**Hand-over after the visit to the accessories wholesaler**

They sell to people who wire cars, boats, caravans and small solar systems. They want a small screw-on fuse box for eight blade fuses, 100,000 a year, at no more than €2.50 ex works, without fuses.

**Electrical**
- Eight separate circuits with no common feed, on 12 or 24 V (32 V at most).
- Fuses to ISO 8820-3 type C, up to 30 A: body 19.05 x 5.08 x 12.19 mm; blades 5.21 x 0.66 mm, 6.35 mm long, 9.27 mm between centres.
- Steady load in air of 60 °C: 24 A a circuit, 100 A in all. At 85 °C: 15 A and 60 A.
- Whatever carries live metal must be UL 94 V-0.

**Wiring and fixing**
- Wires end in crimped receptacles for 6.3 x 0.8 mm tabs with a detent hole. A receptacle needs 7.8 mm of free tab. It is pushed on after the box is fixed, with up to 60 N either way.
- Two M4 screws with 9 mm washers, on a flat panel that may be bare metal. Live parts stay 2 mm off it.
- Room: 135 mm long, 55 mm wide over the tabs, 42 mm high. Mass: 100 g at most.

**Use**
- Fuses are changed by hand. One going in or out may load the box with 60 N, and it should take at least 20 N to pull out, because vehicles shake.
- The owner wants to read the ratings and spot a blown fuse without opening anything.
- Access without tools, at no more than 15 N a finger, a hundred times over the box's life.
- Air from -20 to +85 °C. Splashes from above must not land on the fuses. Nobody expects it to survive under water.

**Design reasoning**

## What the brief comes down to

Four load cases size the parts:

- **Wire:** 60 N along a tab, in and out.
- **Fuse:** 60 N over two blades, so 30 N up or down on each contact.
- **Grip:** at least 20 N to pull a fuse out, with the metal near 100 °C.
- **Opening:** a hundred openings by finger force.

The cost limit matters most at the contacts. Eight separate circuits need sixteen of them, or 1.6 million a year.

## Fitting eight fuses into 135 x 55 mm

| Choice | Taken | Alternative, and why it loses |
|---|---|---|
| Fuses | One row, each lying across the box | End to end: 8 x 19.05 = 152 mm, too long. Two rows of four: two 27.5 mm blocks fill the 55 mm before any tab is added |
| Pitch | 10 mm | 12 mm adds 14 mm to a 121 mm box and uses up all the length |
| Tabs | Out of both long sides, on edge | Underneath: out of reach once the box is fixed. Lying flat: 3.7 mm between tabs, against 9.2 mm on edge |
| Contact | One stamping | Thin spring riveted to a thick tab: sixteen more pieces and joints |
| Holding the contacts | Heads formed from the base's own plastic | A floor plate: another moulding to make and fix |
| Closing | Two finger latches, part of the cover | Screws need a tool; separate levers add pieces |

The pitch is a pocket 8.4 mm wide plus a 1.6 mm wall. Inputs leave on one side and outputs on the other.

Upward from the panel, the contacts seat at 5.6 mm, the jaws grip at 17.4 mm, the fuse bodies rest at 21 mm and their tops reach 33.2 mm. Each seat is 19.6 x 5.6 mm, so the 19.05 x 5.08 mm body fits, and 10.7 mm of it stands above the deck for the fingers. The cover's ceiling is at 35.5 mm and its top at 37 mm.

## A jaw and a tab from the same strip

The tab must be 0.8 mm thick, so the whole contact is 0.8 mm strip. A U-shaped bow carries two leaves that rise and lean together to a free gap of 0.12 mm. A 0.66 mm blade moves each leaf 0.27 mm.

- **Force:** 3EIδ/L³, with E = 110 GPa, a mean width of 6.4 mm and L = 11.4 mm, gives about 16 N. I count on 14 N, since the bow gives a little too.
- **Stress:** 3Etδ/2L² ≈ 270 MPa, about half the yield of hard phosphor bronze.

At half the thickness and the same gap, the force would fall to an eighth. Brass costs less but relaxes near 100 °C, and the grip would fade.

The tab, its arm and one leg of the bow lie in one plane, so nothing needs twisting. The same piece turned half round serves the opposite row. One die therefore makes all sixteen, which serves the cost limit.

## Keeping sixteen contacts in place

Contacts go in from below. That leaves a 1.3 mm roof over the jaws, with blade entries only 1.12 mm wide. A guard behind each leaf limits how far a crooked fuse can push it.

- **Fuse pulled out:** the bow bears up against two ribs that reach inside it.
- **Fuse pushed in:** a 5 mm head, staked from a stud on the middle wall, holds both bows of a way. The stud is 3.6 x 1.8 mm, so 60 N / 6.5 mm² ≈ 9 MPa.
- **Tipping:** the fuse pushes down about 2.8 mm outside the middle of the head's grip. A post on the contact leans on the side wall about 8.7 mm higher up, and takes 30 x 2.8 / 8.7 ≈ 10 N.
- **Wire pulled:** the outer rib reaches down past the edge of the bow. 60 N on 1.6 x 0.8 mm is 47 MPa.
- **Wire pushed:** the head reaches 0.5 mm up between the two bows and backs their inner edges.

## Opening by two fingers

Each lever hangs on a bridge 1.15 mm thick, 3.7 mm long and 10.6 mm wide. Pad and hook are each about 10 mm from it. The hook reaches 0.7 mm under its catch and is sprung by 0.2 mm when new; how much of that heat leaves has to be tested. A 30° slope on it draws the cover down, and a 0.4 mm flat locks if the cover is pulled.

Letting go takes 0.9 mm at the hook, or 0.09 rad:

- **Strain:** tθ/2L = 1.15 x 0.09 / 7.4 ≈ 1.4%.
- **Finger force:** EIθ/L ≈ 77 N·mm, over 10.5 mm ≈ 7 N.

Ribs stop the lever at about 7°. Acrylic is clear too, but it stands this repeated bending less well than polycarbonate.

Latches and fixing holes lie on opposite sides of the centreline. A screw's axis is then 6.6 mm from the nearest pad corner; in line with the pad it would be 4.6 mm, hardly more than the washer's radius.

## Materials and processes at 100,000 a year

| Piece | Count | Material | Process | What it asks of the shape |
|---|---|---|---|---|
| Base | 1 | PBT-GF30 V0 | Injection moulding, straight pull; heads staked later | Pockets and slots open below; each latch window runs down through the ear, so a core from below forms the catch |
| Contact | 16 | Phosphor bronze CuSn4, pre-tinned, 0.8 mm | Progressive die | One thickness; 1.6 mm inside bend radius; reliefs beside the bow |
| Cover | 1 | Clear polycarbonate | Injection moulding, one side core per latch | Walls near 1.5 mm; drafted gaps round each bridge |

Mass also asks for coring. The contacts weigh about 2.1 g each, 34 g in all, and a solid block of 89.5 x 27.5 x 18.6 mm would add 73 g. So the pockets are open and the ends are hollow.

Nothing is bought in ready-made. Screws, fuses and receptacles are the installer's.

## Assembly, mostly upside down

1. Lay the base upside down in a nest.
2. Press in eight contacts along one side, then eight along the other.
3. Stake all eight heads in one stroke.
4. Check every jaw with a gauge blade, and the insulation between ways.
5. Turn the base over and snap the cover on. It fits either way round.

## Check against the brief

The preload of the jaws, a longer tab and a longer latch bridge, called for below, aren't yet in the model that follows; they hold up its release.

| Target | Verdict |
|---|---|
| 135 x 55 x 42 mm | Met: 121 x 46.8 x 37 mm |
| 100 g | To be weighed; estimate 80 g |
| Eight separate circuits | Met: no shared metal |
| V-0 for what carries live metal | Not shown yet: the rating depends on thickness, and the walls round the pockets go down to about 1.15 mm. The grade bought must be listed V-0 at that or thinner |
| 24 A / 100 A at 60 °C | To be tested. At an estimated 3.9 mΩ a way, four ways at 24 A and one at 4 A give 9 W; at 0.25 W/K that is 36 K |
| 15 A / 60 A at 85 °C | To be tested; about 14 K on the same basis |
| 7.8 mm of free tab | Met only at nominal size: 8.2 mm on the flat, of which 0.4 mm root corners leave 7.8 mm at the edges. The tab must grow by its stamping tolerance, for which the 55 mm leaves room. A 7.9 mm tab would leave 7.5 mm there. To be tried with receptacles |
| 60 N on a tab | To be tested, also hot |
| 60 N on a fuse | To be tested; 9 MPa in the stud |
| 20 N to pull a fuse | Missed at low friction: 4 x 14 N x 0.27 ≈ 15 N. At 0.45 it is 25 N. Each leaf must still press with 20 / (4 x 0.27) ≈ 19 N when hot, so the pair must be formed to touch under preload. How much has to be worked out and tested, and a fuse must still go in with 60 N at most; the stress rises to at least 270 x 19 / 16 ≈ 320 MPa |
| Live metal 2 mm off the panel | Met: 2.3 mm |
| M4 screws, 9 mm washers | Met: 5 mm holes, 106 mm apart along the box and 5 mm across; a washer reaches 4.5 mm from the axis, the nearest pad corner is at 6.6 mm |
| Fuses readable when shut | Ratings met: clear cover, with a 12 mm band over the middle of the fuses. Whether a blown element shows from above has to be tried with real fuses |
| 15 N a finger | Met by calculation: 7 N to let go, about 12 N at the stop on the pad's lower edge |
| 100 openings | Open: the bridge must first be longer, as below, and then be tested |
| -20 to +85 °C, shaking | To be tested |
| Splashes | To be tested; the skirt overlaps the neck by 3.9 mm |
| €2.50 | Not costed; the parts, staking and assembly must be priced before release. Served by one contact for all places, pre-tinned strip, staked heads and moulded-on latches |

Weak spots that I accept, except where a remedy is named:

- Pressed to its stop, a bridge reaches about 1.9% strain, above the 1.5% I would like for repeated bending. It must be at least 4.6 mm long by the same sum, and more to allow for its 0.6 mm root corners.
- Tabs and pockets are open to the air, and the panel under the block must have no rivet or screw heads. A head over 2.3 mm high could short a live contact, so the fitting instructions, still to be written, must rule out any head under the block or the tabs.
- Cut edges of the contacts are bare of tin.
- The bevel at the tab's tip needs a coining station of its own in the die.
- Eight ways at 30 A each are not allowed. They would give 8 x 30² x 0.0039 ≈ 28 W, or 112 K, and no fuse guards the total, so the cover has the load limits moulded into its top, beside the sunk band through which the fuses are read: 24 A a fuse and 100 A in all at 60 °C, 15 A and 60 A at 85 °C. The letters are 0.3 mm deep, like the band.

design.py (build123d, millimetres) builds the pieces and their assembly, and ends with product, the parts list, where each made piece names the folder of its shop programs. Its other words: bodies: what moves as one, the first standing still; joins: how the copies of a body hold; joints: a tree, each at 0 in the pose drawn; after: joints that move first; holds_by: the pair that keeps a setting, or hand, or load; stops: copies that meet at the end of a range; order: each copy with the way it comes from, and how far; show: about six seconds of the product at work; stands: false if it is held, hung or bolted down; mounted: what a wall, door or bench holds; set: formed after fitting; comes_out: pulls right out; limbs: a latch, tab or flap that bends as part of its piece; yearly: how many are made in a year; spec: the ratings, loads, sizes and flows of such a product.

FILE: design.py
"""Holder for eight blade fuses: a moulded base, sixteen stamped contacts and a clear cover with two latches."""
from math import atan, cos, degrees, radians, sin, tan

from build123d import *


WAYS, PITCH = 8, 10
DRAFT, FINE_DRAFT, SHUT = 1, 0.5, 2.5  # usual, on deep cores and polished walls, and where steel shuts on steel
PLAY = 0.1
FIT, CLEAR = 0.05, 0.3  # where a contact bears on the base, and where it only passes it

# Base
LENGTH, WIDTH = 121, 27.5
BLOCK_L, BLOCK_H, BLOCK_R, SLOPE_L, SLOPE_H = 89.5, 18.6, 1.5, 3.3, 4
NECK_L, NECK_W, NECK_R, DECK_Z = 80.4, 24.8, 1, 22.5
EAR_T, EAR_W, EAR_R, EAR_EDGE = 3, 18, 5, 0.4
HOLE_D, HOLE_AT = 5, (53, -2.5)  # for M4 screws
MARK_D, MARK_DEPTH, MARK_AT = 6, 0.15, (-55.5, -6)
LATCH_Y, CATCH_Z, WINDOW_X, WINDOW_L, WINDOW_W = 7, 12.3, 44, 4.6, 9
SLOT_W, MOUTH_R = 1.05, 0.7
NECK_LEAD, SKIRT_LEAD, LEAD_ANGLE = 0.8, 0.4, 30  # chamfers that lead the cover on
HOLLOW_X, HOLLOW_L, HOLLOW_W, HOLLOW_H, HOLLOW_CORNER = 41.7, 2.6, 24, 16, 1.4  # cores out each end

# Seats for ISO 8820-3 type C fuses (body 19.05 x 5.08, blades 5.21 x 0.66 x 6.35)
SEAT_L, SEAT_W, SEAT_Z, BLADE_PITCH = 19.6, 5.6, 21, 9.27
ENTRY_L, ENTRY_W, ENTRY_LEAD = 6.2, 1.7, 0.5

# Pockets for the contacts
POCKET_W, POCKET_Y, ROOF_Z = 8.4, (0.9, 12), 19.7
EAVE_Y, EAVE_Z = 10.8, (14.5, 17)
RIB_T, GUARD_X, GUARD_H = 1.6, 2.1, 2
STUD_L, HEAD_D, HEAD_H, HEAD_WRAP, HEAD_R = 3.6, 5, 1.2, 0.5, 0.6  # a stud on the middle wall is heat staked over both contacts of a way

# Contact, of pre-tinned CuSn4 strip; each leaf presses a fuse blade with about 14 N
STRIP, BEND_R, CORNER_R = 0.8, 1.6, 0.4
TAB_W, TAB_L, TAB_X, TAB_Z, TAB_CORNER = 6.3, 8.2, 2, 6.3, 0.9  # DIN 46244 6.3 x 0.8
BEVEL_L, NOSE_T, DETENT_D, DETENT_BACK = 1, 0.5, 1.65, 4.5  # its bevel and detent hole
SHOULDER_Y, FOOT_Z, SHOULDER_Z = 15.2, 2.3, 11
BEAD_L, BEAD_W, BEAD_H = 2.6, 1, 0.25  # it ends at the shoulder, short of the receptacle
BOW_L, BOW_Z, BOW_FLAT = 7, 5.6, 0.8  # the U that carries both leaves
ARM_Z, RELIEF_W, RELIEF_H = 12.9, 1.2, 0.5  # from the bow to the shoulder
POST_Z = 14.5  # a post on the arm leans on the side wall, so that the contact can't tip
LEAF_W, LEAF_Z, JAW_Z, JAW_GAP, FLARE, FLARE_L = 5.4, 14, 17.4, 0.12, 25, 2

# Cover
HEIGHT, WALL = 37, 1.5
HOOD_L, HOOD_W, HOOD_R, TOP_R = 80.8, 25.4, 1.5, 1
SKIRT_L, SKIRT_W, SKIRT_R, SKIRT_PLAY = 83.8, 28.2, 2.5, 0.2
PARTING_Z, STEP_Z, STEP_R = 23.2, 25.8, 1.3
BAND_W, BAND_DEPTH = 12, 0.3
LIMITS = ("MAX 24 A PER FUSE, 100 A TOTAL AT 60 °C", "MAX 15 A PER FUSE, 60 A TOTAL AT 85 °C")
LIMITS_Y, LIMITS_SIZE = 8.8, 3  # a line on each side of the band, and as deep
LEVER_X, LEVER_T, LEVER_Z = 45.2, 2.1, (9.4, 35)
LEVER_W, ARM_W = 10.6, 7
PAD_Z, PAD_OUT, LIP_T, LIP_H = 30.5, 1, 2.4, 1.3
BRIDGE_X, BRIDGE_Z, BRIDGE_T, ROOT_R, HEEL_Z, HEEL_R = (41.7, 45.4), 21.6, 1.15, 0.6, 21.1, 1.5
STOP_X, STOP_Z, STOP_T, STOP_SPAN, STOP_R = 43.4, (26.3, 31), 1.2, 7.6, 0.5
STOP_GAP = 1  # to the ribs on the lever's back
HOOK_GRIP, HOOK_LAND, HOOK_FLAT, HOOK_SLOPE = 0.7, 0.5, 0.4, 30  # the flat locks, and the slope behind it draws the cover down
HOOK_PRELOAD = 0.2  # a hook is drawn as moulded, so far into its catch


def lean(height, angle=DRAFT):
    return height * tan(radians(angle))


ENDS = [Rot(0, 0, 180), Rot(0, 0, 0)]
WAY_X = [(i - (WAYS - 1) / 2) * PITCH for i in range(WAYS)]
PLACES = [Pos(x, 0) * end for end in ENDS for x in WAY_X]  # the far row is the near one turned round
SLOT_Z = SHOULDER_Z + CLEAR
JAW_Y = BLADE_PITCH / 2
TIP_Y, POST_Y = SHOULDER_Y + TAB_L, POCKET_Y[1] - lean(POST_Z, FINE_DRAFT) - FIT
BEAD_Y = SHOULDER_Y - BEAD_H - BEAD_L / 2
BOW_W = 2 * (STRIP + BEND_R) + BOW_FLAT
BOW_X, BOW_TOP = TAB_X + STRIP / 2 - BOW_W / 2, BOW_Z + STRIP + BEND_R
HOOK_X, HOOK_Z = BLOCK_L / 2 - lean(CATCH_Z) - HOOK_GRIP - HOOK_PRELOAD, CATCH_Z - lean(HOOK_GRIP - HOOK_FLAT, HOOK_SLOPE)
FROM_Y = (Align.CENTER, Align.MIN)


def sunk(face, z, depth, angle):
    """A face at height z, drawn downward and narrowing by the angle."""
    return Pos(0, 0, z) * Solid.extrude_taper(face, (0, 0, depth), angle).mirror(Plane.XY)


def wedge(y, width, z0, z1, angle=SHUT):
    """A bar along x that has the width at z0 and narrows toward z1."""
    half, end = width / 2, width / 2 - lean(abs(z1 - z0), angle)
    with BuildPart() as bar:
        with BuildSketch(Plane.YZ), Locations((y, 0)):
            Polygon((-half, z0), (half, z0), (end, z1), (-end, z1), align=None)
        extrude(amount=LENGTH, both=True)
    return bar.part


def seat_ribs():
    """A rib at each end of a contact. They reach into its bow, which seats on them; the outer one also takes the wire's pull."""
    with BuildPart() as ribs:
        with BuildSketch(Plane.XY.offset(BOW_Z)), Locations((BOW_X, 0)):
            Rectangle(RIB_T, POCKET_Y[1], align=FROM_Y)
            with Locations((0, JAW_Y)):
                Rectangle(POCKET_W, LEAF_W + 2 * CLEAR, mode=Mode.SUBTRACT)
        extrude(amount=ROOF_Z - BOW_Z, taper=-FINE_DRAFT)
        with BuildSketch(Plane.XZ.offset(-JAW_Y - BOW_L / 2 - FIT)), Locations((BOW_X, BOW_Z)):
            Rectangle(BOW_W, BEND_R, align=FROM_Y)
            with Locations((0, STRIP)):
                RectangleRounded(BOW_W - 2 * STRIP, BOW_W, BEND_R, align=FROM_Y, mode=Mode.SUBTRACT)
        extrude(amount=PITCH, mode=Mode.SUBTRACT)
    return ribs.part


def pocket():
    """The room for one contact, open below. A guard behind each leaf keeps it from being overbent."""
    (back, front), ribs = POCKET_Y, seat_ribs()
    with BuildPart() as room:
        with BuildSketch(), Locations((0, back)):
            Rectangle(POCKET_W, front - back, align=FROM_Y)
        extrude(amount=ROOF_Z, taper=FINE_DRAFT)
        with BuildSketch(Plane.YZ):
            Polygon((front, EAVE_Z[0]), (front, ROOF_Z), (EAVE_Y - lean(ROOF_Z - EAVE_Z[1]), ROOF_Z), (EAVE_Y, EAVE_Z[1]), align=None)
        extrude(amount=POCKET_W, both=True, mode=Mode.SUBTRACT)
        add(ribs, mode=Mode.SUBTRACT)
        with Locations((0, JAW_Y)), GridLocations(2 * GUARD_X + POCKET_W / 2, 0, 2, 1):
            add(sunk(Face.make_rect(POCKET_W / 2, RIB_T), ROOF_Z, GUARD_H, DRAFT), mode=Mode.SUBTRACT)
    return room.part


def tab_slot():
    """The slot in the side wall, with a rounded mouth, and wider below to pass the bead."""
    top, step = SLOT_Z, TAB_Z + BEAD_W / 2 + BEAD_H + CLEAR
    near, far = TAB_X - SLOT_W / 2, TAB_X + SLOT_W / 2
    with BuildPart() as slot:
        with BuildSketch(Plane.XZ.offset(-WIDTH / 2)) as side:
            Polygon((far + lean(top, FINE_DRAFT), 0), (far, top), (near, top), (near - lean(top - step, FINE_DRAFT), step + 2 * BEAD_H),
                    (near - BEAD_H, step), (near - BEAD_H - lean(step, FINE_DRAFT), 0), align=None)
            with Locations((TAB_X, 0)):
                Rectangle(POCKET_W / 2, MOUTH_R, align=(Align.CENTER, Align.MAX))
            fillet(side.vertices().group_by(Axis.Y)[1].sort_by(Axis.X)[1:3], MOUTH_R)
        extrude(amount=WIDTH / 2 - EAVE_Y, both=True)
    return slot.part


def stake_head():
    """The head that clamps both bows of a way against their ribs."""
    with BuildPart() as head:
        with BuildSketch(Plane.XY.offset(BOW_Z - HEAD_H)):
            Circle(HEAD_D / 2)
        extrude(amount=HEAD_H + HEAD_WRAP)
        fillet(head.edges().group_by(Axis.Z)[0], HEAD_R)
        for way in (1, -1):
            with BuildSketch(Plane.XZ.offset(-way * JAW_Y)), Locations((way * BOW_X, BOW_Z)):
                RectangleRounded(BOW_W, BOW_W, BEND_R + STRIP, align=FROM_Y)
            extrude(amount=BOW_L / 2, both=True, mode=Mode.SUBTRACT)
    return head.part


def end_hollow():
    """The hollow behind an end wall, whose roof follows the slope."""
    with BuildPart() as hollow:
        with BuildSketch(), Locations((HOLLOW_X, 0)):
            Rectangle(HOLLOW_L, HOLLOW_W)
        extrude(amount=HOLLOW_H, taper=DRAFT)
        chamfer(hollow.edges().group_by(Axis.Z)[-1].sort_by(Axis.X)[-1], HOLLOW_CORNER)
    return hollow.part


def latch_window():
    """The window under a catch, which runs on down through the ear."""
    with BuildPart() as window:
        with BuildSketch(), Locations((WINDOW_X, LATCH_Y)):
            Rectangle(WINDOW_L, WINDOW_W)
        extrude(amount=CATCH_Z, taper=SHUT)
    return window.part


def moulded_base():
    """The base without its studs."""
    contact_rooms, end_rooms = [pocket(), tab_slot()], [end_hollow(), latch_window()]
    lead = 2 * lean(ENTRY_LEAD, LEAD_ANGLE)
    with BuildPart() as base:
        with BuildSketch():
            Rectangle(BLOCK_L, WIDTH)
        extrude(amount=BLOCK_H, taper=DRAFT)
        top = base.faces().sort_by(Axis.Z)[-1]
        chamfer(top.edges().filter_by(Axis.Y), SLOPE_L, SLOPE_H, reference=top)
        fillet(base.edges().filter_by(Plane.XY, reverse=True), BLOCK_R)
        with BuildSketch(Plane.XY.offset(BLOCK_H)):
            RectangleRounded(NECK_L, NECK_W, NECK_R)
        extrude(amount=DECK_Z - BLOCK_H, taper=DRAFT)
        deck = base.faces().sort_by(Axis.Z)[-1]
        chamfer(deck.edges(), NECK_LEAD, NECK_LEAD / lean(1, LEAD_ANGLE), reference=deck)
        # The ears, with a fixing hole each, and a latch window at each end
        with BuildPart() as ears:
            with BuildSketch() as plan:
                end = [(BLOCK_L / 2, -WIDTH / 2), (LENGTH / 2, -EAR_W / 2), (LENGTH / 2, EAR_W / 2), (BLOCK_L / 2, WIDTH / 2)]
                Polygon(*end, *[(-x, -y) for x, y in end], align=None)
                fillet(plan.vertices(), EAR_R)
            extrude(amount=EAR_T, taper=DRAFT)
            fillet(ears.edges().group_by(Axis.Z)[-1], EAR_EDGE)
        with Locations((*MARK_AT, EAR_T)):
            Hole(MARK_D / 2, MARK_DEPTH)
        with Locations(ENDS):
            add(end_rooms, mode=Mode.SUBTRACT)
            with Locations(HOLE_AT):
                Hole(HOLE_D / 2)
        # Fuse seats, each with two chamfered blade entries
        with GridLocations(PITCH, 0, WAYS, 1):
            add(sunk(Face.make_rect(SEAT_W, SEAT_L), DECK_Z, DECK_Z - SEAT_Z, DRAFT), mode=Mode.SUBTRACT)
        with GridLocations(PITCH, BLADE_PITCH, WAYS, 2):
            add(sunk(Face.make_rect(ENTRY_W, ENTRY_L), SEAT_Z, ENTRY_LEAD, LEAD_ANGLE), mode=Mode.SUBTRACT)
            with Locations((0, 0, ROOF_Z)):
                Box(ENTRY_W - lead, ENTRY_L - lead, 2 * (SEAT_Z - ROOF_Z), mode=Mode.SUBTRACT)
        # A pocket and a slot for each contact; the middle wall ends at the bows
        with Locations(PLACES):
            add(contact_rooms, mode=Mode.SUBTRACT)
        with BuildSketch(), GridLocations(PITCH, 0, WAYS, 1):
            Rectangle(POCKET_W, BOW_L)
        extrude(amount=BOW_Z, taper=FINE_DRAFT, mode=Mode.SUBTRACT)
    return base.part


def make_base():
    body, head = moulded_base(), stake_head()
    with BuildPart() as base:
        add(body)
        with GridLocations(PITCH, 0, WAYS, 1):
            add(head)
    return base.part


def leaf_line(leg_x, side):
    """Middle line of one side of the clip, as x and z: it rises from the bow, leans in to the gap and flares out again."""
    rounding = (BEND_R + STRIP / 2) * (1 / cos(radians(FLARE)) - 1)
    jaw_x = side * (JAW_GAP / 2 + STRIP / 2 - rounding)
    knee_z = JAW_Z - abs(leg_x - jaw_x) / lean(1, FLARE)
    return [(leg_x, BOW_Z + STRIP / 2), (leg_x, knee_z), (jaw_x, JAW_Z), (jaw_x + side * FLARE_L * sin(radians(FLARE)), JAW_Z + FLARE_L * cos(radians(FLARE)))]


def clip_line():
    """From the tip of the leaf on the tab's side, round the bow, to the tip of the other."""
    return leaf_line(TAB_X, 1)[::-1] + leaf_line(TAB_X + STRIP - BOW_W, -1)


def tab_edges():
    """Lower and upper edge of tab, shoulder, post and arm, as y and z, from the tip inward."""
    low, high = TAB_Z - TAB_W / 2, TAB_Z + TAB_W / 2
    root, relief = JAW_Y + BOW_L / 2, BOW_TOP + RELIEF_H
    return ([(TIP_Y, low + TAB_CORNER), (TIP_Y - TAB_CORNER, low), (SHOULDER_Y, low), (SHOULDER_Y, FOOT_Z), (POST_Y, FOOT_Z),
             (root + RELIEF_W, relief), (root, relief), (root, BOW_TOP)],
            [(TIP_Y, high - TAB_CORNER), (TIP_Y - TAB_CORNER, high), (SHOULDER_Y, high), (SHOULDER_Y, SHOULDER_Z), (POST_Y, SHOULDER_Z),
             (POST_Y, POST_Z), (root + RELIEF_W, POST_Z), (root + RELIEF_W, ARM_Z), (root, ARM_Z)])


def make_contact():
    lower, upper = tab_edges()
    with BuildPart() as contact:
        # The clip: a bow and two leaves, which narrow toward the jaw
        with BuildSketch(Plane.XZ.offset(-JAW_Y)):
            with BuildLine():
                FilletPolyline(clip_line(), radius=BEND_R + STRIP / 2)
            trace(line_width=STRIP)
        extrude(amount=BOW_L / 2, both=True)
        with BuildSketch(Plane.YZ), Locations((JAW_Y, 0)):
            edge = [(BOW_L / 2, 0), (BOW_L / 2, ARM_Z), (LEAF_W / 2, LEAF_Z), (LEAF_W / 2, ROOF_Z)]
            Polygon(*edge, *[(-y, z) for y, z in reversed(edge)], align=None)
        extrude(amount=PITCH, both=True, mode=Mode.INTERSECT)
        # Arm, shoulder and tab
        with BuildSketch(Plane.YZ.offset(TAB_X)):
            with BuildLine():
                FilletPolyline(lower[::-1] + upper, radius=CORNER_R)
                Polyline(upper[-1], (JAW_Y, ARM_Z), (JAW_Y, BOW_TOP), lower[-1])
            make_face()
            with Locations((TIP_Y - DETENT_BACK, TAB_Z)):
                Circle(DETENT_D / 2, mode=Mode.SUBTRACT)
        extrude(amount=STRIP / 2, both=True)
        # The coined bevel on both faces of the tip
        with BuildSketch(), Locations((TAB_X, TIP_Y)):
            for way in (1, -1):
                Polygon([(way * STRIP / 2, -BEVEL_L), (way * STRIP / 2, 0), (way * NOSE_T / 2, 0)][::way], align=None)
        extrude(amount=SHOULDER_Z, mode=Mode.SUBTRACT)
        # The bead that stiffens the root of the tab
        for x, mode in ((TAB_X - STRIP / 2, Mode.ADD), (TAB_X + STRIP / 2, Mode.SUBTRACT)):
            with BuildSketch(Plane.YZ.offset(x)), Locations((BEAD_Y, TAB_Z)):
                SlotOverall(BEAD_L + 2 * BEAD_H, BEAD_W + 2 * BEAD_H)
            extrude(amount=-BEAD_H, taper=45, mode=mode)
    return contact.part


def lever_x(z):
    """The inner face of a lever, which leans with its draft."""
    return LEVER_X + lean(z - PARTING_Z, FINE_DRAFT)


def lever():
    """Finger pad, arms and hook, before the gaps round the bridge are taken out."""
    foot, top = LEVER_Z
    lip_x, upright = lever_x(PAD_Z) + LEVER_T + PAD_OUT, (lean(1, FINE_DRAFT), 1)
    widths = wedge(LATCH_Y, LEVER_W, PARTING_Z, top) + wedge(LATCH_Y, ARM_W, PARTING_Z, foot, FINE_DRAFT)
    with BuildPart() as part:
        with BuildSketch(Plane.XZ):
            with BuildLine():
                arms = Polyline((lever_x(PAD_Z), PAD_Z), (lever_x(HEEL_Z), HEEL_Z), (HOOK_X, HEEL_Z), (HOOK_X, HOOK_Z - HOOK_LAND),
                                (lever_x(foot), foot), (lever_x(foot) + LEVER_T, foot), (lever_x(PAD_Z) + LEVER_T, PAD_Z))
                lip = Polyline((lip_x - LIP_T, top), (lip_x, top), (lip_x, top - LIP_H))
                TangentArc(arms @ 0, lip @ 0, tangent=upright)
                TangentArc(arms @ 1, lip @ 1, tangent=upright)
            make_face()
        extrude(amount=WIDTH, both=True)
        add(widths, mode=Mode.INTERSECT)
        with BuildSketch(Plane.XZ.offset(-LATCH_Y)) as block:
            Polygon((NECK_L / 2, HEEL_Z), (lever_x(HEEL_Z) + LEVER_T, HEEL_Z), (LEVER_X + LEVER_T, PARTING_Z), (NECK_L / 2, PARTING_Z), align=None)
            fillet(block.vertices().group_by(Axis.Y)[0].sort_by(Axis.X)[-1], HEEL_R)
        extrude(amount=LEVER_W / 2, both=True)
    return part.part


def stop_ribs():
    """Two ribs on the end wall and two on the lever's back, which meet before the bridge is overstrained."""
    top = STOP_Z[1]
    widths = wedge(LATCH_Y, STOP_SPAN, PARTING_Z, top, FINE_DRAFT) - wedge(LATCH_Y, STOP_SPAN - 2 * STOP_T, top, PARTING_Z, FINE_DRAFT)
    with BuildPart() as ribs:
        with BuildSketch(Plane.XZ) as side:
            for root, nose, way in ((NECK_L / 2, STOP_X, 1), (LEVER_X + LEVER_T / 2, STOP_X + STOP_GAP, -1)):
                corners = [(root, PARTING_Z), (nose + way * lean(top - PARTING_Z, FINE_DRAFT), PARTING_Z), (nose, top), (root, top)]
                Polygon(corners[::way], align=None)
            fillet(side.vertices().group_by(Axis.Y)[-1].sort_by(Axis.X)[1:3], STOP_R)
        extrude(amount=WIDTH, both=True)
        add(widths, mode=Mode.INTERSECT)
    return ribs.part


def bridge_gaps():
    """The rooms below and above a bridge, down to the hook and up to the stop ribs; they are drafted for a side core."""
    (inner, outer), top, reach = BRIDGE_X, BRIDGE_Z + BRIDGE_T, WIDTH / 2 + WALL - LATCH_Y
    with BuildPart() as gaps:
        with BuildSketch() as section:
            ramp = HOOK_X + HOOK_FLAT
            Polygon((inner, HOOK_Z), (ramp, HOOK_Z), (outer, HOOK_Z + lean(outer - ramp, HOOK_SLOPE)), (outer, BRIDGE_Z), (inner, BRIDGE_Z), align=None)
            Polygon((inner, top), (outer, top), (outer, STOP_Z[0]), (STOP_X, STOP_Z[0]), (inner, STEP_Z - STEP_R), align=None)
            fillet(section.vertices(), ROOT_R)
            offset(amount=lean(reach, FINE_DRAFT))
        extrude(amount=reach + LEVER_W / 2 + PLAY, taper=FINE_DRAFT)
    return Plane.XZ.offset(-LATCH_Y - reach) * gaps.part


def make_cover():
    latch, gaps = [lever(), stop_ribs()], bridge_gaps()
    with BuildPart() as cover:
        with BuildSketch(Plane.XY.offset(PARTING_Z)) as rim:
            RectangleRounded(SKIRT_L, SKIRT_W, SKIRT_R)
        extrude(amount=STEP_Z - PARTING_Z, taper=DRAFT)
        fillet(cover.edges().group_by(Axis.Z)[-1], STEP_R)
        add(sunk(rim.sketch_local.face(), PARTING_Z, PARTING_Z - BLOCK_H, DRAFT))
        with BuildSketch(Plane.XY.offset(STEP_Z - STEP_R)):
            RectangleRounded(HOOD_L, HOOD_W, HOOD_R)
        extrude(amount=HEIGHT - STEP_Z + STEP_R, taper=FINE_DRAFT)
        fillet(cover.edges().group_by(Axis.Z)[-1], TOP_R)
        with Locations((0, 0, HEIGHT)):
            Box(SKIRT_L, BAND_W, 2 * BAND_DEPTH, mode=Mode.SUBTRACT)
        with BuildSketch(Plane.XY.offset(HEIGHT)):
            for y, line in zip((LIMITS_Y, -LIMITS_Y), LIMITS):
                with Locations((0, y)):
                    Text(line, LIMITS_SIZE)
        extrude(amount=BAND_DEPTH, both=True, mode=Mode.SUBTRACT)
        with Locations(ENDS):
            add(latch)
            add(gaps, mode=Mode.SUBTRACT)
        # Inside: the skirt goes over the neck of the base and stands on the ledge round it
        with BuildPart(mode=Mode.SUBTRACT) as room:
            with BuildSketch(Plane.XY.offset(BLOCK_H)) as mouth:
                RectangleRounded(NECK_L + 2 * SKIRT_PLAY, NECK_W + 2 * SKIRT_PLAY, NECK_R + SKIRT_PLAY)
            extrude(amount=STEP_Z - WALL - BLOCK_H, taper=DRAFT)
            fillet(room.edges().group_by(Axis.Z)[-1], ROOT_R)
            with BuildSketch(Plane.XY.offset(STEP_Z - WALL)):
                RectangleRounded(HOOD_L - 2 * WALL, HOOD_W - 2 * WALL, HOOD_R / 2)
            extrude(amount=HEIGHT - STEP_Z, taper=FINE_DRAFT)
            fillet(room.edges().group_by(Axis.Z)[-1], ROOT_R)
            with BuildSketch(Plane.XY.offset(BLOCK_H)):
                offset(mouth.sketch_local, SKIRT_LEAD)
            extrude(amount=SKIRT_LEAD / lean(1, LEAD_ANGLE - 2 * DRAFT), taper=LEAD_ANGLE)
    return cover.part

if __name__ == "__main__":
    contact = make_contact()
    assembly = Compound(children=[
        Location() * make_base(),  # Base-1
        *[place * contact for place in PLACES],  # Contact
        Location() * make_cover(),  # Cover-1
    ])

CONTACTS = [f"Contact-{i + 1}" for i in range(2 * WAYS)]
PIVOT_X, PIVOT_Z = sum(BRIDGE_X) / 2, BRIDGE_Z + BRIDGE_T / 2
PINCH = round(degrees(atan(STOP_GAP / (STOP_Z[1] - STOP_R - PIVOT_Z))), 1)  # a lever rocks until the stop ribs meet
LATCHES = {"right latch": 1, "left latch": -1}
PINCHED = {name: PINCH for name in LATCHES}

product = {
    "name": "Eight-way blade fuse holder",
    "yearly": 100000,
    "pieces": {
        "Base": {"folder": "base", "material": "PBT-GF30 V0", "finish": "#55535a plastic", "set": True},
        "Contact": {"folder": "contact", "material": "phosphor bronze", "finish": "tin"},
        "Cover": {"folder": "cover", "material": "PC", "finish": "clear"},
    },
    "bodies": {"holder": ["Base-1", *CONTACTS], "cover": ["Cover-1"]},
    "joins": [[name, "Base-1", "stake"] for name in CONTACTS],
    "joints": [{"name": "lift", "type": "slide", "on": "holder", "moves": "cover", "at": [0, 0, BLOCK_H], "axis": [0, 0, 1], "range": [0, 30],
                "after": PINCHED, "comes_out": True, "holds_by": "hand"}],  # shut, the two hooks hold the cover; the hand only carries it once it is off
    "stops": [{"joint": "lift", "at": 0, "between": ["Cover-1", "Base-1"]}],
    "limbs": [{"name": name, "of": "Cover-1", "at": [s * PIVOT_X, s * LATCH_Y, PIVOT_Z], "axis": [0, -s, 0], "range": [0, PINCH],
               "box": [[s * PIVOT_X, 0, 0], [s * LENGTH / 2, s * WIDTH / 2, HEIGHT]]} for name, s in LATCHES.items()],  # a bridge bends along its length, not about one line
    "order": [{"put": ["Base-1"]}, {"put": CONTACTS, "from": [0, 0, -1], "travel": 25}, {"put": ["Cover-1"], "from": [0, 0, 1], "travel": 20}],
    "show": [{"move": PINCHED, "seconds": 0.8}, {"move": {"lift": 30}, "seconds": 2.2}, {"move": {"lift": 0}, "seconds": 2.2},
             {"move": {name: 0 for name in LATCHES}, "seconds": 0.8}],
    "stands": False,
    "mounted": ["Base-1"],  # by the installer's two M4 screws; fuses and wires are not supplied
    # Fuses to 30 A. Steady load up to 60 C: 24 A a way and 100 A in all; at 85 C: 15 A a way and 60 A in all
    "spec": {"size": [LENGTH, 2 * TIP_Y, HEIGHT], "volts": 32, "amps": 30, "total_amps": 100, "use": "vehicle", "celsius": [-20, 85],
             "loads": [{"on": "Contact-1", "newtons": 60, "way": [0, way, 0], "at": [WAY_X[0] - TAB_X, DETENT_BACK - TIP_Y, TAB_Z]} for way in (1, -1)]
             + [{"on": "Contact-1", "newtons": 30, "way": [0, 0, way], "at": [WAY_X[0], -JAW_Y, JAW_Z]} for way in (1, -1)]},
}
